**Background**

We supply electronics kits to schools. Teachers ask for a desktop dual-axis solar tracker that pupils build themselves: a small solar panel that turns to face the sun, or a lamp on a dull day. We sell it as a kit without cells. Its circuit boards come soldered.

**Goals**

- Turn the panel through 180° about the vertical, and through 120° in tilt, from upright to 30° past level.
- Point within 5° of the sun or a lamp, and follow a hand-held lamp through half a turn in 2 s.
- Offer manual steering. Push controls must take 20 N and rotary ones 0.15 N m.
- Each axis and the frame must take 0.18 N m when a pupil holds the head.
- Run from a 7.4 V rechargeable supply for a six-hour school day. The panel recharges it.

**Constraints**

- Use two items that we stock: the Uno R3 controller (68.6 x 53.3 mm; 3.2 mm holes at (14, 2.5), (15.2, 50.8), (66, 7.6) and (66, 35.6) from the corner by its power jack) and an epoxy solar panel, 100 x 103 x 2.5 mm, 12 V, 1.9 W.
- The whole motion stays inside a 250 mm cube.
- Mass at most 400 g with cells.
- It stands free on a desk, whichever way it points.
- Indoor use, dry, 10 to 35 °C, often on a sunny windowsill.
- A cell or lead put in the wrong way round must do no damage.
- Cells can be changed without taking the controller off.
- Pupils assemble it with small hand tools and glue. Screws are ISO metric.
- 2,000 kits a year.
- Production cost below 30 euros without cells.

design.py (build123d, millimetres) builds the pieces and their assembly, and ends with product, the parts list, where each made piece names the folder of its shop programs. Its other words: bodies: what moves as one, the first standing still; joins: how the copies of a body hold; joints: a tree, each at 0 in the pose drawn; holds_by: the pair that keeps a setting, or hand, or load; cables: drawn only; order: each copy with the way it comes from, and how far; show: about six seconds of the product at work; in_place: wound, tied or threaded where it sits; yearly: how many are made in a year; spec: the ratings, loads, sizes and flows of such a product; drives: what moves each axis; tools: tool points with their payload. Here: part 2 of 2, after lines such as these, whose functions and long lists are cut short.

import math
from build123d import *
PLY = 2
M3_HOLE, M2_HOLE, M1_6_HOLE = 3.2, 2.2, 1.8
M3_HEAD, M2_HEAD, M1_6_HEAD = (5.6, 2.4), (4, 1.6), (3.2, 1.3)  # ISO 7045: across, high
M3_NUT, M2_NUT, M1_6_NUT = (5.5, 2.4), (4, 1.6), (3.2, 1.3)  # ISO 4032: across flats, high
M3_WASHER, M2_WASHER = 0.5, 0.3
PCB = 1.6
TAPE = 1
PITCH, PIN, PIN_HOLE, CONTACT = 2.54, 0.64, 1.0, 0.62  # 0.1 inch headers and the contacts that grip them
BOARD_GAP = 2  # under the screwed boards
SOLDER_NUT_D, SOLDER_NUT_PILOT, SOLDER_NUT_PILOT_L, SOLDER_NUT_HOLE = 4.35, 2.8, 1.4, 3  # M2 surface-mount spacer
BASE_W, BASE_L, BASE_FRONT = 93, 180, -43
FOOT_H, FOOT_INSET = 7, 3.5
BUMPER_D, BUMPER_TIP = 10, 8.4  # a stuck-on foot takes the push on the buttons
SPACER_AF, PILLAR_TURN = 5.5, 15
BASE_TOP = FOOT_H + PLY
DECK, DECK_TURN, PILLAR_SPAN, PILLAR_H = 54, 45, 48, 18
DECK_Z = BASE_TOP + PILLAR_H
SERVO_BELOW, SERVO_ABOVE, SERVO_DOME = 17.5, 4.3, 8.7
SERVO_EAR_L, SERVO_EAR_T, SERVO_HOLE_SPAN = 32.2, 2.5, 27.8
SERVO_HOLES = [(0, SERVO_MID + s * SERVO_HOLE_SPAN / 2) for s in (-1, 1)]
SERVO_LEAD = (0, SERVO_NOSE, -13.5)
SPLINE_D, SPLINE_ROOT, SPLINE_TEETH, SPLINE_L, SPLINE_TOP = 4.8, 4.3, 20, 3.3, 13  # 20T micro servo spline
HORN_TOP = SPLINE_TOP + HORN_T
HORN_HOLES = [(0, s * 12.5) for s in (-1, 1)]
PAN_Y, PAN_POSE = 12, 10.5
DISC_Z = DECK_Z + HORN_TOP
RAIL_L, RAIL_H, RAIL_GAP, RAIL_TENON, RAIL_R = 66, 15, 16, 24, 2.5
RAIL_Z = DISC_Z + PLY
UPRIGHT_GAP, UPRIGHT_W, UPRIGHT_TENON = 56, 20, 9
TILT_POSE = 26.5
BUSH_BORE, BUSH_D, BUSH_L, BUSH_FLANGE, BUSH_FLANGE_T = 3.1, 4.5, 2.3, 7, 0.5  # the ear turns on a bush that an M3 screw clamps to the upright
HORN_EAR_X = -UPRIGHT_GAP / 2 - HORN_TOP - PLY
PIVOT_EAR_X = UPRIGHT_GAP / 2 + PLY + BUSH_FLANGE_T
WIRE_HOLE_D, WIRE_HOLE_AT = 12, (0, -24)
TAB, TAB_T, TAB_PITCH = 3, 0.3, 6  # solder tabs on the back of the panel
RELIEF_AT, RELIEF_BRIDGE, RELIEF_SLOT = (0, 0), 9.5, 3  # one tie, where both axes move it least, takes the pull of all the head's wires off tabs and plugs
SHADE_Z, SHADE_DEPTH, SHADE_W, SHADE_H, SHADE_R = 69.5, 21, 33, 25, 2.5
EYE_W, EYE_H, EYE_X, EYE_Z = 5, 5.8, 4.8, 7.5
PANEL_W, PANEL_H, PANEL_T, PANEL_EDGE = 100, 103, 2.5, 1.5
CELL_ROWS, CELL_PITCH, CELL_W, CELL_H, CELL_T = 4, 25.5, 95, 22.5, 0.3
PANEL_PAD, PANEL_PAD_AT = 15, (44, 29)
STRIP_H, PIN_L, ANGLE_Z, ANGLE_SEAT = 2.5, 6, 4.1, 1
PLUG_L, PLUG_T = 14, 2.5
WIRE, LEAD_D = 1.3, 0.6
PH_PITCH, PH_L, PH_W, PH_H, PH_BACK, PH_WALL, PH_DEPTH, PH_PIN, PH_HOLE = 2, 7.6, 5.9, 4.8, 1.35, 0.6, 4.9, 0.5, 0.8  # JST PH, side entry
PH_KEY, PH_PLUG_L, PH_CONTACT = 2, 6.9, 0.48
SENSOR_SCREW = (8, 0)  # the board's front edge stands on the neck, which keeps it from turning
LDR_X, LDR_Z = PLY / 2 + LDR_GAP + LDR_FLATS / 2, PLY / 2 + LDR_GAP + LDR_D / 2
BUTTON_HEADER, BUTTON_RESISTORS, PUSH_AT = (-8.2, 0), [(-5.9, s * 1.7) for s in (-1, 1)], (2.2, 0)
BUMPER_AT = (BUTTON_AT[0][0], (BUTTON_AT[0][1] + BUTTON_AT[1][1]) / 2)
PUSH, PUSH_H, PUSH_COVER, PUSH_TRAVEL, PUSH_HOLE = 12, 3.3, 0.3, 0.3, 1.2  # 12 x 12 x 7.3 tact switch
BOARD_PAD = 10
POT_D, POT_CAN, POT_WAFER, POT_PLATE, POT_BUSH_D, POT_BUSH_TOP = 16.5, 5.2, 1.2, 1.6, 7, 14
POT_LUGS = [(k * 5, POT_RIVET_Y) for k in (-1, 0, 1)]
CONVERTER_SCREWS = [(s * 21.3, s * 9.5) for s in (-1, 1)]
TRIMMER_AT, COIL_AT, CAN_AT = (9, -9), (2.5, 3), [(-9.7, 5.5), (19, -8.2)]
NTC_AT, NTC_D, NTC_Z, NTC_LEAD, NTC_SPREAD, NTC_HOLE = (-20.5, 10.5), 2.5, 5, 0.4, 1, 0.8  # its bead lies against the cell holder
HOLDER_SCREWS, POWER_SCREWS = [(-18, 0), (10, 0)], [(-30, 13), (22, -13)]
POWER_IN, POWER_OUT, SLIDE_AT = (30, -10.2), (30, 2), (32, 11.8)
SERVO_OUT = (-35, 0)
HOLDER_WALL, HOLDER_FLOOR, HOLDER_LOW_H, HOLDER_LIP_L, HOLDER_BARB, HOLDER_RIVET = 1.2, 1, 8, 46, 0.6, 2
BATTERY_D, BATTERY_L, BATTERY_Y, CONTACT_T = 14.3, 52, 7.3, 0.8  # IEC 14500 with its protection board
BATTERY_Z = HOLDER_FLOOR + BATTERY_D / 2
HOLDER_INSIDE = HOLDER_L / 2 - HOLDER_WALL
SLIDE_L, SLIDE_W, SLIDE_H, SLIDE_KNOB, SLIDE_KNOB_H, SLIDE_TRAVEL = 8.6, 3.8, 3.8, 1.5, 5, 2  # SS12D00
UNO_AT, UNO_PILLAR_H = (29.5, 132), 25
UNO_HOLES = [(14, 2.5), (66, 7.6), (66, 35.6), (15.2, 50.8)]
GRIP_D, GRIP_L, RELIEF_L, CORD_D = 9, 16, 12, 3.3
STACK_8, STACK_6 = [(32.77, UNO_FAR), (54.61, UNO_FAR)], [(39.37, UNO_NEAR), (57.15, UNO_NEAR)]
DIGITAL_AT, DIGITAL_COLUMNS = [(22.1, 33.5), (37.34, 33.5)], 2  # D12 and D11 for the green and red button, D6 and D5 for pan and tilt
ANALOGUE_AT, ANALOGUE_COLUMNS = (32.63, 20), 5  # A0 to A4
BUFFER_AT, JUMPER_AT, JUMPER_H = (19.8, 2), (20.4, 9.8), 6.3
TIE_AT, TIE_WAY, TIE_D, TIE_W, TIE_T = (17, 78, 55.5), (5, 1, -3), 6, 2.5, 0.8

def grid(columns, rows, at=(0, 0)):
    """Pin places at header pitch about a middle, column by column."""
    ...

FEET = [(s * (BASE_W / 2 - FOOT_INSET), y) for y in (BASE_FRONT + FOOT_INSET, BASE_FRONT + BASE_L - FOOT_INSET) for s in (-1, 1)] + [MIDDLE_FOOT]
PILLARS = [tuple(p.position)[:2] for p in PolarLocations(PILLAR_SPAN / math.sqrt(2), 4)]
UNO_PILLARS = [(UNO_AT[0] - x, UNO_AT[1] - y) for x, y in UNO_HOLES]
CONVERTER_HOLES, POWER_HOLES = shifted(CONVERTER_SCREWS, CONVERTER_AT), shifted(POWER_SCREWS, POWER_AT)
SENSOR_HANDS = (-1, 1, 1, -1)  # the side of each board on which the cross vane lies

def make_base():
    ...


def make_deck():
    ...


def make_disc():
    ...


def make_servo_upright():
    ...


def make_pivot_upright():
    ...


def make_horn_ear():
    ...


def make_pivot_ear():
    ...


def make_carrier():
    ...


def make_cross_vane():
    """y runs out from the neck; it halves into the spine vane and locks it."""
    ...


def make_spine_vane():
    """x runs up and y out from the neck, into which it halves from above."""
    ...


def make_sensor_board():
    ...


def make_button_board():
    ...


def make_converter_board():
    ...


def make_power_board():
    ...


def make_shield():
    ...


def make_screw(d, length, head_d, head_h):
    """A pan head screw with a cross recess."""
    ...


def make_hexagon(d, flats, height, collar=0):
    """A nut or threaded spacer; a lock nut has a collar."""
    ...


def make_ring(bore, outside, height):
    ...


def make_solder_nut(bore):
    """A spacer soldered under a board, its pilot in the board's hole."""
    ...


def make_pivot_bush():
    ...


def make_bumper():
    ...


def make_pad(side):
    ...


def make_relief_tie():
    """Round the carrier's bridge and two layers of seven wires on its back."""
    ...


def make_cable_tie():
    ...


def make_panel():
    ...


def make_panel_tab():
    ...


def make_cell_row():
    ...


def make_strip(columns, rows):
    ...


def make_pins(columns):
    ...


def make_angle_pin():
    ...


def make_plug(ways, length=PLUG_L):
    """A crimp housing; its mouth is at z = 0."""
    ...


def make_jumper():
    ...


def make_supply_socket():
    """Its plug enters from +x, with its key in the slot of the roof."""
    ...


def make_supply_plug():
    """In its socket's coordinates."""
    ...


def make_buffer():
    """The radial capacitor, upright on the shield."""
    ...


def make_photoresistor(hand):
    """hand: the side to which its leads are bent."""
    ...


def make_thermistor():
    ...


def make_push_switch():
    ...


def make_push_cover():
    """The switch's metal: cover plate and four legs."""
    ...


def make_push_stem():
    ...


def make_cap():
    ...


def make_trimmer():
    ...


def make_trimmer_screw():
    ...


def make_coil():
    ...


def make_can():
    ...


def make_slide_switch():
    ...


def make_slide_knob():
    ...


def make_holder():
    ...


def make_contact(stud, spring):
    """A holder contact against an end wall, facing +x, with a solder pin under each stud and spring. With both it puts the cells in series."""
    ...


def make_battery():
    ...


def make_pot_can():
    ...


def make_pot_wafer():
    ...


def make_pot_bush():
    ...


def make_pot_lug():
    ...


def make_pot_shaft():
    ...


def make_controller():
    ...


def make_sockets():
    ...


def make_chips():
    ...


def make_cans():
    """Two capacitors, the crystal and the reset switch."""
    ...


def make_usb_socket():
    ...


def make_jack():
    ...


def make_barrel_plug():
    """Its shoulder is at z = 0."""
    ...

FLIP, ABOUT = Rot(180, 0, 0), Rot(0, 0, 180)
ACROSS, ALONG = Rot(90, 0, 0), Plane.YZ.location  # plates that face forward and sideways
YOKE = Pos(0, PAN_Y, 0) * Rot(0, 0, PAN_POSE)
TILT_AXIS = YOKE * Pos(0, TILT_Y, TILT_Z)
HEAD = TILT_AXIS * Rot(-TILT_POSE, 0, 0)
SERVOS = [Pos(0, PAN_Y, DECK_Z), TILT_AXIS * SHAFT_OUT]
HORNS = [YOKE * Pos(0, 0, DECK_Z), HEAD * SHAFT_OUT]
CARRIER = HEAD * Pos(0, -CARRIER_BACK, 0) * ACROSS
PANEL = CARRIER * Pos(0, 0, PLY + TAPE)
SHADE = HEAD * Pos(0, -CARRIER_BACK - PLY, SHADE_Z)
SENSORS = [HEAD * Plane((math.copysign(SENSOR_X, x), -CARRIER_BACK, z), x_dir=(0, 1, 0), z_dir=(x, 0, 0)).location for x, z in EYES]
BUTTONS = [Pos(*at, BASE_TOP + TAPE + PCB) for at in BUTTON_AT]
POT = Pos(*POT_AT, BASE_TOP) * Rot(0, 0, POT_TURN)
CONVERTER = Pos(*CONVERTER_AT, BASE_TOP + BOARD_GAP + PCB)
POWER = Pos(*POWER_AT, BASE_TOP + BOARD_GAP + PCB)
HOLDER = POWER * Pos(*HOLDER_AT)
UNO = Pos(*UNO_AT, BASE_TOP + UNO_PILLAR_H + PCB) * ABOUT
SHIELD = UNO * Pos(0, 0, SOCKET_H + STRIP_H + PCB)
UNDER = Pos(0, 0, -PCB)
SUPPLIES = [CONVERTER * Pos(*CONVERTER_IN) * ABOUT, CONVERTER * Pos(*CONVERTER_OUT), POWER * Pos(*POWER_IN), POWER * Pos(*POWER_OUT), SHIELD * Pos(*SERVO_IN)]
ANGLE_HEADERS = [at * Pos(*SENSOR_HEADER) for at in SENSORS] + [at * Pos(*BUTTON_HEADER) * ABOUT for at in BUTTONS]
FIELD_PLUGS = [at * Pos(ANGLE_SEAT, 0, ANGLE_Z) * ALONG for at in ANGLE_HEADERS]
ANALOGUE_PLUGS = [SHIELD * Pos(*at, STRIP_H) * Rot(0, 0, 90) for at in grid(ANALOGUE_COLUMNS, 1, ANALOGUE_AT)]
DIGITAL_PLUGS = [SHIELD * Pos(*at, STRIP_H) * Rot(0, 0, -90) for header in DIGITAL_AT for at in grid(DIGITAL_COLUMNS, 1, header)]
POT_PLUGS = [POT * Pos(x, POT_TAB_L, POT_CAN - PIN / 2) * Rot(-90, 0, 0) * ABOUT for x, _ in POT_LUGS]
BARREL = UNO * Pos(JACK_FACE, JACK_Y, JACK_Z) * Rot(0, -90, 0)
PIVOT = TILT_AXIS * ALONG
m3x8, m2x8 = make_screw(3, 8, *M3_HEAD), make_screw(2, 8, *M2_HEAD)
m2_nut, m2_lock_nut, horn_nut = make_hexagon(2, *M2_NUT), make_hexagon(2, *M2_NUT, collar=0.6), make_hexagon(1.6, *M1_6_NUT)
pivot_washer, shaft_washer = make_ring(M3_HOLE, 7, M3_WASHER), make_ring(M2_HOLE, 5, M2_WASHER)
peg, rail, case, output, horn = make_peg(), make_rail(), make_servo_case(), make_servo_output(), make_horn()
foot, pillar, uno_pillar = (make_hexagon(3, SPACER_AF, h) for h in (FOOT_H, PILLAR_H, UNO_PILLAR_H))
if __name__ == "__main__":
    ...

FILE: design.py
    horn_screw, holder_screw, power_screw = make_screw(1.6, 6, *M1_6_HEAD), make_screw(2, 4, *M2_HEAD), make_screw(2, 5, *M2_HEAD)
    solder_nut, solder_spacer = make_solder_nut(2), make_solder_nut(M2_HOLE)
    spacer, panel_pad, board_pad, cell_row = make_ring(M2_HOLE, 4.5, BOARD_GAP), make_pad(PANEL_PAD), make_pad(BOARD_PAD), make_cell_row()
    sensor_board, angle_strip, angle_pin = make_sensor_board(), make_strip(1, 3), make_angle_pin()
    photoresistor, mirrored_photoresistor = make_photoresistor(-1), make_photoresistor(1)
    button_board, push_switch, push_cover, push_stem, cap = make_button_board(), make_push_switch(), make_push_cover(), make_push_stem(), make_cap()
    supply_socket, supply_plug, can, battery, plug, single_plug = make_supply_socket(), make_supply_plug(), make_can(), make_battery(), make_plug(3), make_plug(1)
    strip_8, pins_8, strip_6, pins_6, digital_strip = make_strip(8, 1), make_pins(8), make_strip(6, 1), make_pins(6), make_strip(DIGITAL_COLUMNS, 3)
    digital_row, analogue_row, pot_lug, panel_tab = make_pins(DIGITAL_COLUMNS), make_pins(ANALOGUE_COLUMNS), make_pot_lug(), make_panel_tab()
    assembly = Compound(children=[
        Pos(0, 0, FOOT_H) * make_base(),  # Base-1
        *[Pos(*at) * foot for at in FEET],  # Foot
        *[Pos(*at, BASE_TOP) * m3x8 for at in FEET],  # Foot screw
        Pos(*BUMPER_AT, FOOT_H) * make_bumper(),  # Button foot-1
        *[Pos(*at, BASE_TOP) * Rot(0, 0, PILLAR_TURN) * pillar for at in PILLARS],  # Deck pillar
        *[Pos(*at, BASE_TOP) * uno_pillar for at in UNO_PILLARS],  # Controller pillar
        *[Pos(*at, FOOT_H) * FLIP * m3x8 for at in PILLARS + UNO_PILLARS],  # Pillar screw
        Pos(0, 0, DECK_Z) * make_deck(),  # Deck-1
        *[Pos(*at, DECK_Z + PLY) * m3x8 for at in PILLARS],  # Deck screw
        *[Pos(0, 0, DECK_Z + PLY) * at * Pos(-PLY / 2, 0, 0) * ALONG * peg for at in PolarLocations(PILLAR_SPAN / 2, 4, DECK_TURN)],  # Peg
        *[at * case for at in SERVOS],  # Servo case
        *[at * output for at in HORNS],  # Servo output
        *[at * Pos(*hole, PLY) * m2x8 for at in SERVOS for hole in SERVO_HOLES],  # Servo screw
        *[at * Pos(*hole, -SERVO_EAR_T) * FLIP * m2_lock_nut for at in SERVOS for hole in SERVO_HOLES],  # Servo nut
        *[at * horn for at in HORNS],  # Horn
        *[at * Pos(*hole, SPLINE_TOP) * FLIP * horn_screw for at in HORNS for hole in HORN_HOLES],  # Horn screw
        *[at * Pos(*hole, HORN_TOP + PLY) * horn_nut for at in HORNS for hole in HORN_HOLES],  # Horn nut
        # the shaft screw clamps plywood and horn on the spline, so that the horn's arms carry torque only
        *[at * Pos(0, 0, HORN_TOP + PLY) * shaft_washer for at in HORNS],  # Shaft washer
        *[at * Pos(0, 0, HORN_TOP + PLY + M2_WASHER) * m2x8 for at in HORNS],  # Shaft screw
        YOKE * Pos(0, 0, DISC_Z) * make_disc(),  # Disc-1
        *[YOKE * Pos(0, y, RAIL_Z) * ACROSS * rail for y in (-RAIL_GAP / 2, RAIL_GAP / 2 + PLY)],  # Rail
        PIVOT * Pos(0, 0, -UPRIGHT_GAP / 2 - PLY) * make_servo_upright(),  # Servo upright-1
        PIVOT * Pos(0, 0, UPRIGHT_GAP / 2) * make_pivot_upright(),  # Pivot upright-1
        PIVOT * Pos(0, 0, PIVOT_EAR_X) * make_pivot_bush(),  # Pivot bush-1
        PIVOT * Pos(0, 0, PIVOT_EAR_X + BUSH_L) * make_screw(3, 10, *M3_HEAD),  # Pivot screw-1
        PIVOT * Pos(0, 0, UPRIGHT_GAP / 2 - M3_WASHER) * pivot_washer,  # Pivot washer-1
        PIVOT * Pos(0, 0, UPRIGHT_GAP / 2 - M3_WASHER) * FLIP * make_hexagon(3, *M3_NUT, collar=1.6),  # Pivot nut-1
        HEAD * ALONG * Pos(0, 0, HORN_EAR_X) * make_horn_ear(),  # Horn ear-1
        HEAD * ALONG * Pos(0, 0, PIVOT_EAR_X) * make_pivot_ear(),  # Pivot ear-1
        CARRIER * make_carrier(),  # Carrier-1
        SHADE * Pos(0, 0, PLY / 2) * FLIP * make_cross_vane(),  # Cross vane-1
        SHADE * Plane((-PLY / 2, 0, 0), x_dir=(0, 0, 1), z_dir=(1, 0, 0)).location * make_spine_vane(),  # Spine vane-1
        *[CARRIER * Pos(0, 0, PLY) * at * panel_pad for at in GridLocations(2 * PANEL_PAD_AT[0], 2 * PANEL_PAD_AT[1], 2, 2)],  # Panel pad
        CARRIER * Pos(*RELIEF_AT) * make_relief_tie(),  # Relief tie-1
        PANEL * make_panel(),  # Solar panel-1
        *[PANEL * Pos(0, 0, PANEL_T) * at * cell_row for at in GridLocations(0, CELL_PITCH, 1, CELL_ROWS)],  # Solar cell row
        *[PANEL * Pos(*WIRE_HOLE_AT) * at * panel_tab for at in GridLocations(TAB_PITCH, 0, 2, 1)],  # Panel tab
        *[at * UNDER * sensor_board for at in SENSORS],  # Sensor board
        *[at * Pos(*SENSOR_SCREW, -PCB) * solder_spacer for at in SENSORS[:2]],  # Sensor spacer
        *[at * Pos(*SENSOR_SCREW, -PCB) * solder_nut for at in SENSORS[2:]],  # Sensor nut
        *[at * Pos(*SENSOR_SCREW) * m2x8 for at in SENSORS[:2]],  # Sensor screw
        *[at * photoresistor for at, hand in zip(SENSORS, SENSOR_HANDS) if hand < 0],  # Photoresistor
        *[at * mirrored_photoresistor for at, hand in zip(SENSORS, SENSOR_HANDS) if hand > 0],  # Mirrored photoresistor
        *[at * angle_strip for at in ANGLE_HEADERS],  # Angle header
        *[at * Pos(*pin) * angle_pin for at in ANGLE_HEADERS for pin in grid(1, 3)],  # Angle pin
        *[at * Pos(*PUSH_AT, -PCB - TAPE) * board_pad for at in BUTTONS],  # Board pad
        *[at * UNDER * button_board for at in BUTTONS],  # Button board
        *[at * Pos(*PUSH_AT) * push_switch for at in BUTTONS],  # Push switch
        *[at * Pos(*PUSH_AT) * push_cover for at in BUTTONS],  # Push switch cover
        *[at * Pos(*PUSH_AT) * push_stem for at in BUTTONS],  # Push switch stem
        BUTTONS[0] * Pos(*PUSH_AT) * cap,  # Green cap-1
        BUTTONS[1] * Pos(*PUSH_AT) * cap,  # Red cap-1
        POT * make_pot_can(),  # Potentiometer can-1
        POT * make_pot_wafer(),  # Potentiometer wafer-1
        POT * make_pot_bush(),  # Potentiometer bush-1
        *[POT * Pos(*at) * pot_lug for at in POT_LUGS],  # Potentiometer lug
        POT * make_pot_shaft(),  # Potentiometer shaft-1
        *[Pos(*at, BASE_TOP) * spacer for at in CONVERTER_HOLES],  # Board spacer
        *[Pos(*at, FOOT_H) * FLIP * m2_nut for at in CONVERTER_HOLES],  # Board nut
        CONVERTER * UNDER * make_converter_board(),  # Converter board-1
        *[CONVERTER * Pos(*at) * m2x8 for at in CONVERTER_SCREWS],  # Converter screw
        CONVERTER * Pos(*TRIMMER_AT) * make_trimmer(),  # Trimmer-1
        CONVERTER * Pos(*TRIMMER_AT) * make_trimmer_screw(),  # Trimmer screw-1
        CONVERTER * Pos(*COIL_AT) * make_coil(),  # Coil-1
        *[CONVERTER * Pos(*at) * can for at in CAN_AT],  # Converter capacitor
        CONVERTER * Pos(*NTC_AT) * make_thermistor(),  # Thermistor-1
        POWER * UNDER * make_power_board(),  # Power board-1
        *[POWER * Pos(*at, -PCB) * solder_nut for at in HOLDER_SCREWS + POWER_SCREWS],  # Power board nut
        *[Pos(*at, FOOT_H) * FLIP * power_screw for at in POWER_HOLES],  # Power board screw
        *[POWER * Pos(*at, HOLDER_FLOOR) * holder_screw for at in HOLDER_SCREWS],  # Holder screw
        HOLDER * make_holder(),  # Cell holder-1
        HOLDER * Pos(HOLDER_INSIDE, 0, 0) * ABOUT * make_contact(stud=True, spring=False),  # Holder plus contact-1
        HOLDER * Pos(HOLDER_INSIDE, 0, 0) * ABOUT * make_contact(stud=False, spring=True),  # Holder minus contact-1
        HOLDER * Pos(-HOLDER_INSIDE, 0, 0) * make_contact(stud=True, spring=True),  # Holder link-1
        *[HOLDER * Pos(s * (HOLDER_INSIDE - CONTACT_T - BATTERY_L), s * BATTERY_Y, BATTERY_Z) * Rot(0, s * 90, 0) * battery for s in (-1, 1)],  # Cell
        POWER * Pos(*SLIDE_AT) * make_slide_switch(),  # Power switch-1
        POWER * Pos(*SLIDE_AT) * make_slide_knob(),  # Power switch knob-1
        *[at * supply_socket for at in SUPPLIES],  # Supply socket
        *[at * supply_plug for at in SUPPLIES],  # Supply plug
        SHIELD * Pos(*BUFFER_AT) * make_buffer(),  # Buffer capacitor-1
        UNO * make_controller(),  # Controller-1
        UNO * make_sockets(),  # Controller sockets-1
        UNO * make_chips(),  # Controller chips-1
        UNO * make_cans(),  # Controller cans-1
        UNO * make_usb_socket(),  # USB socket-1
        UNO * make_jack(),  # Power jack-1
        # the fourth hole lies too near the sockets for a screw head
        *[UNO * Pos(*at) * m3x8 for at in UNO_HOLES[:3]],  # Controller screw
        BARREL * make_barrel_plug(),  # Barrel plug-1
        SHIELD * UNDER * make_shield(),  # Shield-1
        *[SHIELD * Pos(*at, -PCB) * FLIP * strip_8 for at in STACK_8],  # Long header
        *[SHIELD * Pos(*at, -PCB) * FLIP * pins_8 for at in STACK_8],  # Long header pins
        *[SHIELD * Pos(*at, -PCB) * FLIP * strip_6 for at in STACK_6],  # Short header
        *[SHIELD * Pos(*at, -PCB) * FLIP * pins_6 for at in STACK_6],  # Short header pins
        *[SHIELD * Pos(*at) * digital_strip for at in DIGITAL_AT],  # Digital header
        *[SHIELD * Pos(*at) * digital_row for header in DIGITAL_AT for at in grid(1, 3, header)],  # Digital pins
        SHIELD * Pos(*ANALOGUE_AT) * make_strip(ANALOGUE_COLUMNS, 3),  # Analogue header-1
        *[SHIELD * Pos(*at) * analogue_row for at in grid(1, 3, ANALOGUE_AT)],  # Analogue pins
        SHIELD * Pos(*JUMPER_AT) * make_strip(2, 1),  # Jumper header-1
        SHIELD * Pos(*JUMPER_AT) * make_pins(2),  # Jumper pins-1
        SHIELD * Pos(*JUMPER_AT, STRIP_H) * make_jumper(),  # Jumper-1
        *[at * plug for at in FIELD_PLUGS + ANALOGUE_PLUGS + DIGITAL_PLUGS],  # Plug
        *[at * single_plug for at in POT_PLUGS],  # Single plug
        Plane(TIE_AT, x_dir=(-1, 5, 0), z_dir=TIE_WAY).location * make_cable_tie(),  # Cable tie-1
    ])


# Wiring


def way(place, direction=(0, 0, 1)):
    """A direction of a place in the product's frame."""
    return [round(v, 4) for v in (place * Pos(*direction)).position - place.position]


def point(place):
    return [round(v, 3) for v in place.position]


def lead(colours, start, stations, end, d=WIRE, pins=None):
    """A ribbon of wires. start and end: (body, place, pitch), the wires leaving along the place's z, spread along its x.
    stations: (body, x, y, z). pins: the pin that each wire starts on, where they cross."""
    spots = [start[1].position, *(Vector(s[1:]) for s in stations), end[1].position]
    inner = [((b - a).normalized() + (c - b).normalized()).normalized() for a, b, c in zip(spots, spots[1:], spots[2:])]
    across = [Vector(way(start[1], (1, 0, 0)))]
    for w in inner:
        flat = w.cross(Vector(RIBBON_FACE)).normalized()
        across.append(flat if flat.dot(across[-1]) > 0 else -flat)
    across.append(Vector(way(end[1], (1, 0, 0))))
    if across[-1].dot(across[-2]) < 0:  # a quarter turn before the end brings each wire to its own pin
        across[-2] = inner[-1].cross(across[-2])
    ways = [Vector(way(start[1])), *inner, -Vector(way(end[1]))]
    bodies = [start[0], *(s[0] for s in stations), end[0]]
    pitches = [start[2], *[d] * len(stations), end[2]]
    rows = list(zip(bodies, spots, ways, across, pitches))
    wires = []
    for k, colour in enumerate(colours):
        lanes = [lane - (len(colours) - 1) / 2 for lane in (pins[k] if pins else k, *[k] * (len(rows) - 1))]
        through = [[body, [round(v, 2) for v in p + a * pitch * lane], [round(v, 3) for v in w]] for (body, p, w, a, pitch), lane in zip(rows, lanes)]
        wires.append({"d": d, "finish": f"{colour} plastic", "through": through})
    return wires


def tied(first, second):
    """One lead from its lengths before and after a tie."""
    return [{**a, "through": a["through"] + b["through"]} for a, b in zip(first, second)]


def at_plug(body, place):
    return body, place * Pos(0, 0, PLUG_L - 1), PITCH


def at_supply(place):
    return "base", place * Pos(PH_L - PH_BACK - PH_DEPTH + PH_PLUG_L - 1, 0, PH_H / 2) * ALONG, PH_PITCH


def at_servo(body, place):
    return body, place * Pos(*SERVO_LEAD) * Rot(-90, 0, 0), SERVO_WIRE


def on(body, *points):
    return [(body, *p) for p in points]


def past_relief(colours, start, before, seat, after, end):
    """A lead that the relief tie holds on the carrier; it passes the tie along its seat's z."""
    return tied(lead(colours, start, on("head", *before), ("head", seat * FLIP * Pos(0, 0, TIE_W), WIRE)), lead(colours, ("head", seat * Pos(0, 0, TIE_W), WIRE), after, end))


ORANGE, RED, BROWN, YELLOW, GREEN, BLUE = "#f08232", "#d6322a", "#7a4a3a", "#e6c832", "#2a9a62", "#2a5ac8"
PURPLE, GREY, WHITE, BLACK = "#7a4a9a", "#8a8a8a", "#f0f0f0", "#1c1c1c"
RIBBON_FACE = (2, -1, 1)
SERVO_WIRE = 1.1
RELIEF = CARRIER * Pos(*RELIEF_AT, -WIRE) * Rot(-90, 0, 0)
RIBBON_SEATS = [RELIEF * Pos(side * 2 * WIRE, layer * WIRE / 2) * FLIP for side, layer in ((1, -1), (1, 1), (-1, 1), (-1, -1))]  # on both sides of the panel pair
CORD_END = Plane((36, 106, 28), x_dir=(0, 1, 0), z_dir=(-2, 0, 1)).location

# Charge: panel 12 V, 0.16 A at most -> panel pair -> charger on the converter board, 8.2 V and 0.24 A at most, with end of charge and a thermistor on the holder
#   -> charge pair -> power board: guard against reversed and alkaline cells, 1.5 A fuse, protector and a balancer for each cell -> two cells in series, 7.4 V.
# Cells -> 4 A transistor, worked by the power switch; 1.3 A with both servos stalled and the cells down to 6.4 V:
#   -> servo pair, keyed plug of 2 A -> step-down regulator on the shield, 5 V 2 A -> jumper -> digital rows, with 470 uF beside the jumper: two servos, 0.7 A each at start and stall;
#   -> barrel lead -> the controller's regulator, 5 V, 0.07 A -> processor and analogue rows; at 5.8 V the processor still gets the 4 V that it needs.
#   The power switch cuts the drives, also when a USB lead feeds the controller; the cells charge in both of its positions. The protector cuts off at 2.9 V a cell.
# Signals: pan servo D6, tilt servo D5 (each has its driver and feedback potentiometer inside); green button D12, red button D11; light sensors A0 to A3; potentiometer A4.
#   Each has a three-wire lead of its own: signal, 5 V and ground. A5 reads a third of the cells' voltage, for the program to rest the servos under 6.8 V.
CABLES = [
    # light sensors: upper right, lower right, upper left, lower left; from the tie their slack hangs between the uprights
    *past_relief((YELLOW, GREEN, BLUE), at_plug("head", FIELD_PLUGS[0]), [(1, 63, 190), (1, 61, 175), (2, 42, 169), (4, 11, 164)], RIBBON_SEATS[0],
                 on("head", (9, -8, 127)) + on("yoke", (9, -1, 111), (7, 16, 107), (3, 32, 119), (0, 48, 126)) + on("base", (0, 77, 117), (-1, 97, 103), (-1, 110, 86)),
                 at_plug("base", ANALOGUE_PLUGS[1])),
    *past_relief((ORANGE, RED, BROWN), at_plug("head", FIELD_PLUGS[1]), [(6, 57, 177), (10, 68, 163), (11, 76, 149), (9, 72, 135), (9, 56, 135), (9, 38, 150), (9, 21, 157), (7, 7, 153)], RIBBON_SEATS[1],
                 on("head", (11, -2, 130)) + on("yoke", (13, 6, 118), (9, 21, 120), (1, 36, 130), (-9, 52, 132), (-9, 68, 123))
                 + on("base", (-7, 87, 116), (-7, 105, 106), (-8, 117, 90), (-6, 113, 76)),
                 at_plug("base", ANALOGUE_PLUGS[3])),
    *past_relief((BLACK, WHITE, GREY), at_plug("head", FIELD_PLUGS[2]), [(-16, 60, 188), (-14, 55, 172), (-8, 35, 161), (-3, 10, 158)], RIBBON_SEATS[2],
                 on("head", (-1, -5, 127)) + on("yoke", (-1, 0, 108), (0, 14, 97), (3, 30, 106), (6, 46, 119)) + on("base", (4, 70, 113), (4, 85, 99), (3, 104, 81)),
                 at_plug("base", ANALOGUE_PLUGS[0])),
    *past_relief((PURPLE, BLUE, GREEN), at_plug("head", FIELD_PLUGS[3]), [(-16, 53, 178), (-15, 47, 171), (-10, 33, 168), (-4, 12, 164)], RIBBON_SEATS[3],
                 on("head", (-2, -10, 126)) + on("yoke", (-5, -4, 106), (-6, 12, 95), (-5, 31, 103), (-4, 48, 114)) + on("base", (-4, 76, 107), (-4, 96, 95), (-4, 108, 81)),
                 at_plug("base", ANALOGUE_PLUGS[2])),
    # green button and red button
    *lead((GREEN, BLUE, YELLOW), at_plug("base", FIELD_PLUGS[4]),
          on("base", (7, 35, 18), (7, 43, 27), (13, 50, 45), (15, 57, 62), (14, 69, 72), (11, 86, 74)),
          at_plug("base", DIGITAL_PLUGS[0])),
    *lead((ORANGE, RED, BROWN), at_plug("base", FIELD_PLUGS[5]),
          on("base", (7, 47, 18), (3, 49, 28), (7, 54, 44), (10, 56, 61), (11, 63, 75), (8, 80, 79), (6, 94, 73)),
          at_plug("base", DIGITAL_PLUGS[1])),
    # potentiometer; the signal comes from the wiper, the middle lug
    *lead((ORANGE, RED, BROWN), ("base", POT_PLUGS[1] * Pos(0, 0, PLUG_L - 1), POT_LUGS[2][0]),
          on("base", (22, 5, 15), (20, 18, 19), (17, 32, 26), (10, 45, 34), (2, 53, 54), (4, 60, 75), (2, 76, 81), (-4, 97, 77)),
          at_plug("base", ANALOGUE_PLUGS[4]), pins=(1, 0, 2)),
    # pan servo and tilt servo, their spare length looped through the tie
    *lead((ORANGE, RED, BROWN), at_servo("base", SERVOS[0]),
          on("base", (4, 24, 14), (14, 23, 16), (23, 23, 23), (23, 38, 32), (25, 56, 38), (27, 72, 43), (25, 79, 50), (17, 78.5, 56))
          + on("base", (5, 77, 57), (-10, 80, 58), (-13, 86, 68), (-9, 94, 73)),
          at_plug("base", DIGITAL_PLUGS[2]), SERVO_WIRE),
    *lead((ORANGE, RED, BROWN), at_servo("yoke", SERVOS[1]),
          on("yoke", (-16, 15, 146), (-18, 22, 143), (-19, 23, 120), (-19, 22, 98), (-18, 32, 85), (-15, 47, 93))
          + on("base", (-11, 61, 99), (-5, 73, 93), (-2, 77, 83), (6, 75, 70), (17, 77.5, 55.5))
          + on("base", (22, 75, 48), (21, 66, 42), (16, 57, 41), (3, 57, 46), (-10, 72, 54), (-17, 85, 64), (-15, 92, 74), (-11, 96, 72)),
          at_plug("base", DIGITAL_PLUGS[3]), SERVO_WIRE),

    # panel pair, charge pair and servo pair
    *past_relief((RED, BLACK), ("head", PANEL * Pos(*WIRE_HOLE_AT, -TAB_T) * FLIP, TAB_PITCH), [(4, -10, 125)], RELIEF * Rot(0, 0, 90),
                 on("head", (1, 6, 149), (1, 13, 143)) + on("yoke", (3, 11, 126), (4, 7, 104), (3, 12, 84), (-8, 30, 74))
                 + on("base", (-24, 48, 75), (-28, 58, 63), (-14, 53, 50), (-14, 54, 36), (-24, 58, 27), (-27, 65, 19)),
                 at_supply(SUPPLIES[0])),
    *lead((RED, BLACK), at_supply(SUPPLIES[1]), on("base", (38, 69, 14), (46, 77, 13), (51, 85, 14), (49, 92, 15)), at_supply(SUPPLIES[2])),
    *lead((RED, BLACK), ("base", POWER * Pos(*SERVO_OUT) * Rot(0, 0, -90), PITCH), on("base", (-34, 104, 21), (-44, 102, 28), (-51, 95, 39), (-50, 90, 48)), at_supply(SUPPLIES[4])),
    # barrel lead and its two cores, the red one to the centre pin
    *lead((BLACK,), ("base", BARREL * Pos(0, 0, GRIP_L + RELIEF_L), 0),
          on("base", (68, 124, 39), (72, 120, 29), (69, 113, 20), (61, 106, 14), (50, 99, 14), (42, 94, 22), (34, 89, 28), (22, 86, 31), (14, 89, 31), (11, 97, 31), (14, 105, 31), (22, 108, 31)),
          ("base", CORD_END, 0), CORD_D),
    *lead((RED, WHITE), ("base", CORD_END * FLIP, WIRE), on("base", (49, 106, 21)), at_supply(SUPPLIES[3])),
]


# Product


def copies(name, *numbers):
    return [f"{name}-{n}" for n in numbers]


def one(*names):
    return [f"{name}-1" for name in names]


def put(names, direction=None, travel=20):
    return {"put": names, "from": direction, "travel": travel} if direction else {"put": names}


def through_eye(n):
    """A sensor goes through its window along the slant of its leads."""
    moves = [(1.4, 0, 0), (3.6, -3 * SENSOR_HANDS[n - 1], EYE_X - LDR_X), (5, 0, 0), (0, 0, 25)]
    return {"put": [f"@sensor {n}"], "path": [way(SENSORS[n - 1], move) for move in moves]}


def plywood(folder):
    return {"folder": folder, "material": "plywood", "finish": "plywood"}


def board(folder, colour):
    return {"folder": folder, "material": "FR4", "finish": colour}


def bought(name, finish, grams, **more):
    return {"bought": name, "finish": finish, "grams": grams, **more}


def share(name, n, each):
    """The copies that belong to the n-th unit."""
    return copies(name, *range(each * (n - 1) + 1, each * n + 1))


def thread(male, d, pitch, top, bottom):
    return {"male": male, "d": d, "pitch": pitch, "from": [0, 0, top], "to": [0, 0, bottom]}


def standoff(height, grams):
    return bought(f"nylon hexagon spacer M3 x {height}, female both ends", "white plastic", grams, material="PA6", threads=[thread(False, 3, 0.5, height, 0)])


SERVO = "metal-geared micro servo, 9 g class, 4.8 to 6 V, 0.18 N m and 0.7 A at stall, 180 degrees, 20T spline, 300 mm lead"
SOLAR = "epoxy solar panel 100 x 103, 12 V 1.9 W"  # as sold; cells of this area give about 1.5 W
PUSHBUTTON = "tact switch 12 x 12 x 7.3, 12 V 50 mA"
POTENTIOMETER = "potentiometer WH148 10 kilohm"
CONTROLLER = "Uno R3 controller board, 7 to 12 V in, 5 V 1 A out"
CELL_HOLDER = "cell holder 2 x 14500 with solder pins"
SLIDE_SWITCH = "slide switch SS12D00, 50 V 0.5 A"
TRIMMER = "trimmer 3296W 5 kilohm"
KIT_GRAMS, CELL_GRAMS = 275, 19
STALL = 0.18
Z_UP, Z_DOWN = [0, 0, 1], [0, 0, -1]
RIGHT, LEFT, FORWARD, REARWARD = (way(YOKE, d) for d in ((1, 0, 0), (-1, 0, 0), (0, -1, 0), (0, 1, 0)))
SUNWARD, SHADOW = way(CARRIER), way(CARRIER, (0, 0, -1))
FOUR = (1, 2, 3, 4)
LASER_CUT = ("Base", "Deck", "Peg", "Disc", "Rail", "Servo upright", "Pivot upright", "Horn ear", "Pivot ear", "Carrier", "Cross vane", "Spine vane")
PHOTORESISTORS = ["Photoresistor-1", "Mirrored photoresistor-1", "Mirrored photoresistor-2", "Photoresistor-2"]
SENSOR_STANDOFFS = copies("Sensor spacer", 1, 2) + copies("Sensor nut", 1, 2)
STACKING_PINS = copies("Long header pins", 1, 2) + copies("Short header pins", 1, 2)
POT_BODY = one("Potentiometer can", "Potentiometer wafer", "Potentiometer bush") + copies("Potentiometer lug", 1, 2, 3)
DIGITAL_ROWS, ANALOGUE_ROWS = copies("Digital pins", *range(1, 7)), copies("Analogue pins", 1, 2, 3)
UNO_PARTS = one("Controller", "Controller sockets", "Controller chips", "Controller cans", "USB socket", "Power jack")

product = {
    "name": "Dual-axis servo solar tracker",
    "yearly": 2000,
    "pieces": {
        **{name: plywood(name.lower().replace(" ", "_")) for name in LASER_CUT},
        "Sensor board": board("sensor_board", "black"),
        "Button board": board("button_board", "blue"),
        "Converter board": board("converter_board", "green"),
        "Power board": board("power_board", "green"),
        "Shield": board("shield", "blue"),
        "Foot": standoff(FOOT_H, 0.15),
        "Button foot": {"bought": f"FOOT {BUMPER_D}x{FOOT_H}"},
        "Deck pillar": standoff(PILLAR_H, 0.4),
        "Controller pillar": standoff(UNO_PILLAR_H, 0.55),
        **{name: {"bought": "ISO7045 M3x8"} for name in ("Foot screw", "Pillar screw", "Deck screw", "Controller screw")},
        **{name: {"bought": "ISO7045 M2x8"} for name in ("Servo screw", "Shaft screw", "Converter screw", "Sensor screw")},  # the shaft screws take thread lock
        "Servo nut": {"bought": "ISO10511 M2"},
        "Board nut": {"bought": "ISO4032 M2"},
        "Power board screw": {"bought": "ISO7045 M2x5"},
        "Holder screw": bought("nylon pan head screw M2 x 4", "white plastic", 0.03, material="PA6", threads=[thread(True, 2, 0.4, 0, -4)]),
        "Shaft washer": {"bought": "ISO7089 M2"},
        "Horn screw": {"bought": "ISO7045 M1.6x6"},
        "Horn nut": {"bought": "ISO4032 M1.6"},  # set with thread lock
        "Pivot screw": {"bought": "ISO7045 M3x10"},
        "Pivot washer": {"bought": "NYLON M3"},
        "Pivot nut": {"bought": "ISO10511 M3"},
        "Pivot bush": bought("nylon flanged bush 3.1 x 4.5 x 2.3", "white plastic", 0.04, material="PA6"),
        "Board spacer": bought("nylon spacer 4.5 x 2.2 x 2", "white plastic", 0.03, material="PA6"),
        "Sensor spacer": bought("surface-mount steel spacer 4.35 x 2, plain bore 2.2", "tin", 0.2),
        **{name: bought("surface-mount steel spacer 4.35 x 2, tapped M2", "tin", 0.2, threads=[thread(False, 2, 0.4, SOLDER_NUT_PILOT_L, -BOARD_GAP)]) for name in ("Sensor nut", "Power board nut")},
        "Panel pad": bought("double-sided foam tape pad 15 x 15 x 1", "black foam", 0.04, material="foam"),
        "Board pad": bought("double-sided foam tape pad 10 x 10 x 1", "black foam", 0.02, material="foam"),
        **{name: bought("nylon cable tie 2.5 x 100, trimmed", "black plastic", 0.08, material="PA6") for name in ("Cable tie", "Relief tie")},
        "Servo case": bought(SERVO, "#262628 plastic", 11),
        "Servo output": bought(SERVO, "steel", 0.8, threads=[thread(False, 2, 0.4, SPLINE_TOP, SPLINE_TOP - 5)]),
        "Horn": bought("double-arm servo horn, 20T spline", "black plastic", 0.4, material="PA6"),
        "Solar panel": bought(SOLAR, "#16181c plastic", 34),
        "Solar cell row": bought(SOLAR, "#27334a plastic", 1.4),
        "Panel tab": bought(SOLAR, "tin", 0.02),
        **{name: bought("photoresistor GL5528", "#b8a2a0 plastic", 0.15) for name in ("Photoresistor", "Mirrored photoresistor")},
        "Thermistor": bought("NTC bead thermistor, 8.2 kilohm, B 3950", "black plastic", 0.05),
        "Push switch": bought(PUSHBUTTON, "black plastic", 0.6),
        "Push switch cover": bought(PUSHBUTTON, "tin", 0.3),
        "Push switch stem": bought(PUSHBUTTON, "black plastic", 0.15),
        "Green cap": bought("round tact switch cap A24, green", "#2fb565 plastic", 0.4, material="ABS"),
        "Red cap": bought("round tact switch cap A24, red", "#e8402f plastic", 0.4, material="ABS"),
        "Potentiometer can": bought(POTENTIOMETER, "brass", 1.9),
        "Potentiometer wafer": bought(POTENTIOMETER, "#7a3318 plastic", 0.4),
        "Potentiometer bush": bought(POTENTIOMETER, "zinc", 2),
        "Potentiometer lug": bought(POTENTIOMETER, "tin", 0.06),
        "Potentiometer shaft": bought(POTENTIOMETER, "aluminium", 1.6),
        "Trimmer": bought(TRIMMER, "#2f6fd0 plastic", 0.8),
        "Trimmer screw": bought(TRIMMER, "brass", 0.1),
        "Coil": bought("shielded inductor 68 uH 1.5 A, 10 x 10", "dark grey plastic", 1.8),
        "Converter capacitor": bought("SMD electrolytic capacitor 100 uF 25 V", "aluminium", 0.45),
        "Buffer capacitor": bought("radial electrolytic capacitor 470 uF 16 V", "#26282a plastic", 1),
        "Cell holder": bought(CELL_HOLDER, "black plastic", 5, material="PP"),
        "Holder plus contact": bought(CELL_HOLDER, "nickel", 0.2),
        "Holder minus contact": bought(CELL_HOLDER, "nickel", 0.3),
        "Holder link": bought(CELL_HOLDER, "nickel", 0.5),
        "Cell": bought("Li-ion cell 14500, 3.7 V 800 mAh, with protection circuit and PTC thermistor", "#33383f plastic", CELL_GRAMS),  # the buyer adds them
        "Power switch": bought(SLIDE_SWITCH, "tin", 0.3),
        "Power switch knob": bought(SLIDE_SWITCH, "black plastic", 0.05),
        "Controller": bought(CONTROLLER, "#1d4a86 plastic", 12),
        "Controller sockets": bought(CONTROLLER, "black plastic", 2.8),
        "Controller chips": bought(CONTROLLER, "black plastic", 2.6),
        "Controller cans": bought(CONTROLLER, "aluminium", 1.3),
        "USB socket": bought(CONTROLLER, "nickel", 3.6),
        "Power jack": bought(CONTROLLER, "black plastic", 1.4),
        "Barrel plug": bought("moulded barrel plug 5.5 x 2.1 of the power lead", "black plastic", 2.5),
        "Angle header": bought("angle pin header 1 x 3", "black plastic", 0.06),
        "Angle pin": bought("angle pin header 1 x 3", "tin", 0.045),
        "Long header": bought("pin header 1 x 8", "black plastic", 0.16),
        "Long header pins": bought("pin header 1 x 8", "tin", 0.3),
        "Short header": bought("pin header 1 x 6", "black plastic", 0.12),
        "Short header pins": bought("pin header 1 x 6", "tin", 0.22),
        "Digital header": bought("pin header 3 x 2", "black plastic", 0.12),
        "Digital pins": bought("pin header 3 x 2", "tin", 0.07),
        "Analogue header": bought("pin header 3 x 5", "black plastic", 0.3),
        "Analogue pins": bought("pin header 3 x 5", "tin", 0.19),
        "Jumper header": bought("pin header 1 x 2", "black plastic", 0.04),
        "Jumper pins": bought("pin header 1 x 2", "tin", 0.07),
        "Jumper": bought("jumper link 2.54 mm", "#e8c020 plastic", 0.12),
        "Supply socket": bought("JST PH socket S2B-PH-K, 2 ways, keyed, 2 A", "white plastic", 0.15),
        "Supply plug": bought("JST PH plug PHR-2, 2 ways, keyed, 2 A", "white plastic", 0.1),
        "Plug": bought("crimp plug 3 ways, 2.54 mm, of a jumper lead", "black plastic", 0.4),
        "Single plug": bought("crimp plug 1 way, 2.54 mm, of a jumper lead", "black plastic", 0.13),
    },
    "bodies": {
        "base": ["Base-1"],
        "yoke": [*one("Servo output", "Horn", "Shaft screw", "Shaft washer", "Disc", "Servo upright", "Pivot upright", "Pivot bush", "Pivot screw", "Pivot washer", "Pivot nut"), "Servo case-2",
                 *copies("Horn screw", 1, 2), *copies("Horn nut", 1, 2), *copies("Rail", 1, 2), *copies("Servo screw", 3, 4), *copies("Servo nut", 3, 4)],
        "head": ["Servo output-2", "Horn-2", "Shaft screw-2", "Shaft washer-2", *copies("Horn screw", 3, 4), *copies("Horn nut", 3, 4), *copies("Angle pin", *range(1, 13)),
                 *one("Horn ear", "Pivot ear", "Carrier", "Cross vane", "Spine vane", "Solar panel", "Relief tie"),
                 *copies("Panel tab", 1, 2), *copies("Sensor screw", 1, 2), *SENSOR_STANDOFFS, *PHOTORESISTORS,
                 *(copy for name in ("Panel pad", "Solar cell row", "Sensor board", "Angle header", "Plug") for copy in copies(name, *FOUR))],
        "green button": ["Push switch stem-1", "Green cap-1"],
        "red button": ["Push switch stem-2", "Red cap-1"],
        "dial": ["Potentiometer shaft-1"],
        "slider": ["Power switch knob-1"],
    },
    "joins": [
        *([peg, "Deck-1", "glue"] for peg in copies("Peg", *FOUR)),
        *([rail, other, "glue"] for rail in copies("Rail", 1, 2) for other in one("Disc", "Servo upright", "Pivot upright")),
        *([plate, "Carrier-1", "glue"] for plate in one("Horn ear", "Pivot ear", "Cross vane", "Spine vane")),
        ["Cross vane-1", "Spine vane-1", "glue"],
        ["Relief tie-1", "Carrier-1", "tie"],
        *([pad, other, "glue"] for pad in copies("Panel pad", *FOUR) for other in one("Carrier", "Solar panel")),
        *([row, "Solar panel-1", "glue"] for row in copies("Solar cell row", *FOUR) + copies("Panel tab", 1, 2)),  # potted and laminated by its maker
        *([f"Board pad-{n}", other, "glue"] for n in (1, 2) for other in ("Base-1", f"Button board-{n}")),
        ["Button foot-1", "Base-1", "glue"],
        ["Potentiometer can-1", "Base-1", "glue"],
        *([part, f"Sensor board-{n}", "solder"] for n in FOUR for part in [PHOTORESISTORS[n - 1], SENSOR_STANDOFFS[n - 1], *share("Angle pin", n, 3)]),
        *([part, f"Button board-{n}", "solder"] for n in (1, 2) for part in [f"Push switch cover-{n}", *share("Angle pin", n + 4, 3)]),
        ["Green cap-1", "Push switch stem-1", "press"],  # the caps click over the heads of their stems
        ["Red cap-1", "Push switch stem-2", "press"],
        *([part, "Converter board-1", "solder"] for part in one("Trimmer", "Coil", "Thermistor") + copies("Converter capacitor", 1, 2) + copies("Supply socket", 1, 2)),
        *([part, "Power board-1", "solder"] for part in one("Holder plus contact", "Holder minus contact", "Holder link", "Power switch")
          + copies("Power board nut", *FOUR) + copies("Supply socket", 3, 4)),
        *([cell, "Cell holder-1", "snap"] for cell in copies("Cell", 1, 2)),
        *([part, "Shield-1", "solder"] for part in DIGITAL_ROWS + ANALOGUE_ROWS + one("Jumper pins", "Buffer capacitor") + ["Supply socket-5"] + STACKING_PINS),
        *([part, "Controller-1", "solder"] for part in UNO_PARTS[1:]),
        # sprung contacts grip all of these, and they pull off by hand
        *([pins, "Controller sockets-1", "press"] for pins in STACKING_PINS),
        ["Jumper-1", "Jumper pins-1", "press"],
        ["Barrel plug-1", "Power jack-1", "press"],
        *([f"Supply plug-{n}", f"Supply socket-{n}", "press"] for n in (*FOUR, 5)),
        *([f"Plug-{n}", pin, "press"] for n, pins in enumerate([share("Angle pin", k, 3) for k in range(1, 7)] + [ANALOGUE_ROWS] * 5 + [DIGITAL_ROWS[:3]] * 2 + [DIGITAL_ROWS[3:]] * 2, 1) for pin in pins),
        *([f"Single plug-{n}", f"Potentiometer lug-{n}", "press"] for n in (1, 2, 3)),
    ],
    "joints": [
        {"name": "pan", "type": "hinge", "on": "base", "moves": "yoke", "at": point(SERVOS[0] * Pos(0, 0, SERVO_DOME)), "axis": Z_UP, "range": [-90 - PAN_POSE, 90 - PAN_POSE]},
        {"name": "tilt", "type": "hinge", "on": "yoke", "moves": "head", "at": point(TILT_AXIS), "axis": LEFT, "range": [-TILT_POSE, 120 - TILT_POSE]},  # upright to 30 past level
        *({"name": name, "type": "slide", "on": "base", "moves": name, "at": point(at * Pos(*PUSH_AT, PUSH_H)), "axis": Z_DOWN, "range": [0, PUSH_TRAVEL],
           "holds_by": "hand"}  # the switch's own dome pushes it back
          for name, at in zip(("green button", "red button"), BUTTONS)),
        {"name": "dial", "type": "hinge", "on": "base", "moves": "dial", "at": point(POT * Pos(0, 0, POT_BUSH_TOP)), "axis": Z_UP, "range": [-150, 150],
         "holds_by": one("Potentiometer shaft", "Potentiometer bush")},
        {"name": "power", "type": "slide", "on": "base", "moves": "slider", "at": point(POWER * Pos(*SLIDE_AT, SLIDE_H)), "axis": [0, 1, 0], "range": [0, SLIDE_TRAVEL],
         "holds_by": one("Power switch knob", "Power switch")},
    ],
    "drives": [{"joint": joint, "by": [f"Servo case-{n}", f"Servo output-{n}"], "rated": STALL / 3, "peak": STALL, "speed": 500, "brake": False} for n, joint in enumerate(("pan", "tilt"), 1)],
    "tools": [{"on": "Spine vane-1", "at": point(SHADE * Pos(0, -SHADE_DEPTH, SHADE_H / 2)), "payload_kg": 0}],  # the shade's tip; it carries only its own panel
    "cables": CABLES,
    "order": [
        put(["Base-1"]),
        put(copies("Foot", *FOUR, 5) + one("Button foot"), Z_DOWN),
        put(copies("Foot screw", *FOUR, 5), Z_UP),
        put(copies("Deck pillar", *FOUR) + copies("Controller pillar", *FOUR), Z_UP),
        put(copies("Pillar screw", *range(1, 9)), Z_DOWN),
        put(copies("Board spacer", 1, 2) + copies("Board pad", 1, 2), Z_UP),
        {"group": "converter", "steps": [
            put(["Converter board-1"]),
            put(one("Coil", "Thermistor") + copies("Converter capacitor", 1, 2), Z_UP),
            put(one("Trimmer", "Trimmer screw"), Z_UP),
            put(copies("Supply socket", 1, 2), Z_UP)]},
        put(["@converter"], Z_UP, 40),
        put(copies("Converter screw", 1, 2), Z_UP),
        put(copies("Board nut", 1, 2), Z_DOWN),
        *(step for n, cap in ((1, "Green cap-1"), (2, "Red cap-1")) for step in (
            {"group": f"button {n}", "steps": [
                put([f"Button board-{n}"]),
                put([f"Push switch-{n}", f"Push switch cover-{n}", f"Push switch stem-{n}"], Z_UP),
                put([f"Angle header-{n + 4}", *share("Angle pin", n + 4, 3)], Z_UP),
                put([cap], Z_UP),
                put([f"Plug-{n + 4}"], [-1, 0, 0])]},
            put([f"@button {n}"], Z_UP, 30))),
        {"group": "potentiometer", "steps": [put(POT_BODY + ["Potentiometer shaft-1"]), put(copies("Single plug", 1, 2, 3), way(POT_PLUGS[0]))]},
        put(["@potentiometer"], Z_UP, 30),
        {"group": "deck", "steps": [
            put(["Deck-1"]),
            put(copies("Peg", *FOUR), Z_UP),
            put(one("Servo case", "Servo output"), Z_DOWN),
            put(copies("Servo screw", 1, 2), Z_UP),
            put(copies("Servo nut", 1, 2), Z_DOWN)]},
        put(["@deck"], Z_UP, 40),
        put(copies("Deck screw", *FOUR), Z_UP),
        {"group": "frame", "steps": [
            put(["Servo upright-1"]),
            put(["Servo case-2", "Servo output-2"], RIGHT),
            put(copies("Servo screw", 3, 4), LEFT),
            put(copies("Servo nut", 3, 4), RIGHT),
            put(["Rail-1"], FORWARD),
            put(["Pivot upright-1"], REARWARD),
            put(["Rail-2"], REARWARD)]},
        {"group": "turntable", "steps": [put(["Disc-1"]), put(["Horn-1"], Z_DOWN), put(copies("Horn screw", 1, 2), Z_DOWN), put(copies("Horn nut", 1, 2), Z_UP)]},
        put(["@turntable"], Z_UP),
        put(["Shaft washer-1"], Z_UP),
        put(["Shaft screw-1"], Z_UP),
        put(["@frame"], Z_UP),
        {"group": "driven ear", "steps": [put(["Horn ear-1"]), put(["Horn-2"], RIGHT), put(copies("Horn screw", 3, 4), RIGHT), put(copies("Horn nut", 3, 4), LEFT)]},
        put(["@driven ear"], LEFT),
        put(["Shaft washer-2"], LEFT),
        put(["Shaft screw-2"], LEFT),
        {"group": "free ear", "steps": [put(["Pivot ear-1"]), put(["Pivot bush-1"], LEFT), put(["Pivot screw-1"], RIGHT)]},
        put(["@free ear"], RIGHT),
        put(["Pivot washer-1"], LEFT, 12),
        put(["Pivot nut-1"], LEFT, 12),
        *({"group": f"sensor {n}", "steps": [
            put([f"Sensor board-{n}"]),
            put([SENSOR_STANDOFFS[n - 1]], way(at, (0, 0, -1))),
            put([PHOTORESISTORS[n - 1]], way(at)),
            put([f"Angle header-{n}", *share("Angle pin", n, 3)], way(at))]} for n, at in zip(FOUR, SENSORS)),
        {"group": "carrier", "steps": [
            put(["Carrier-1"]),
            put(["Spine vane-1"], way(CARRIER, (0, 1, 0)), 30),
            put(["Cross vane-1"], SUNWARD, 30),
            # a right and a left board are held against neck and vane, and one screw draws the pair together
            *(step for n in (1, 2) for step in (through_eye(n + 2), through_eye(n), put([f"Sensor screw-{n}"], RIGHT))),
            {"put": ["Relief tie-1"], "in_place": "tied"}]},  # left loose until the wires are through it
        put(["@carrier"], SUNWARD, 40),
        put(copies("Panel pad", *FOUR), SUNWARD),
        put(["Solar panel-1", *copies("Solar cell row", *FOUR), *copies("Panel tab", 1, 2)], SUNWARD),
        put(UNO_PARTS, Z_UP, 30),
        put(copies("Controller screw", 1, 2, 3), Z_UP),
        {"group": "shield", "steps": [
            put(["Shield-1"]),
            *(put([f"{name} header-{n}", f"{name} header pins-{n}"], Z_DOWN) for name in ("Long", "Short") for n in (1, 2)),
            *(put([f"Digital header-{n}", *share("Digital pins", n, 3)], Z_UP) for n in (1, 2)),
            put(["Analogue header-1", *ANALOGUE_ROWS], Z_UP),
            put(one("Jumper header", "Jumper pins"), Z_UP),
            put(["Buffer capacitor-1"], Z_UP),
            put(["Supply socket-5"], Z_UP),
            put(["Jumper-1"], Z_UP)]},
        put(["@shield"], Z_UP),
        {"group": "power", "steps": [
            put(["Power board-1"]),
            put(copies("Power board nut", *FOUR), Z_DOWN),
            put(one("Cell holder", "Holder plus contact", "Holder minus contact", "Holder link"), Z_UP),
            put(copies("Holder screw", 1, 2), Z_UP, 30),
            put(one("Power switch", "Power switch knob"), Z_UP),
            put(copies("Supply socket", 3, 4), Z_UP),
            *(put([cell], Z_UP, 30) for cell in copies("Cell", 1, 2))]},
        # the power board is slid in under the controller with its cells and set down; to change them it comes out again after its two screws and three leads
        {"put": ["@power"], "path": [[0, 0, 0.5], [85, 0, 0]]},
        put(copies("Power board screw", 1, 2), Z_DOWN),
        put(copies("Supply plug", 1, 5), [-1, 0, 0]),
        put(copies("Supply plug", 2, 3, 4), [1, 0, 0]),
        put(copies("Plug", *FOUR), SHADOW),
        *(put([plug], Z_UP) for plug in copies("Plug", *range(7, 16))),
        put(["Barrel plug-1"], [1, 0, 0]),
        {"put": ["Cable tie-1"], "in_place": "tied"},
    ],
    "show": [
        {"move": {"power": SLIDE_TRAVEL}, "seconds": 0.3},
        {"move": {"pan": -80, "tilt": -15}, "seconds": 1.2},
        {"move": {"pan": -10, "tilt": 50}, "seconds": 1.8},
        {"move": {"pan": 65, "tilt": -15}, "seconds": 1.8},
        {"move": {"pan": 0, "tilt": 0}, "seconds": 1.1},
    ],
    "spec": {"size": [None, BASE_L, None], "grams": KIT_GRAMS + 2 * CELL_GRAMS, "volts": 7.4,
             "loads": [*({"joint": joint, "newton_metres": STALL} for joint in ("pan", "tilt")), {"joint": "dial", "newton_metres": 0.15},
                       *({"on": cap, "newtons": 20, "way": Z_DOWN} for cap in one("Green cap", "Red cap"))]},
}
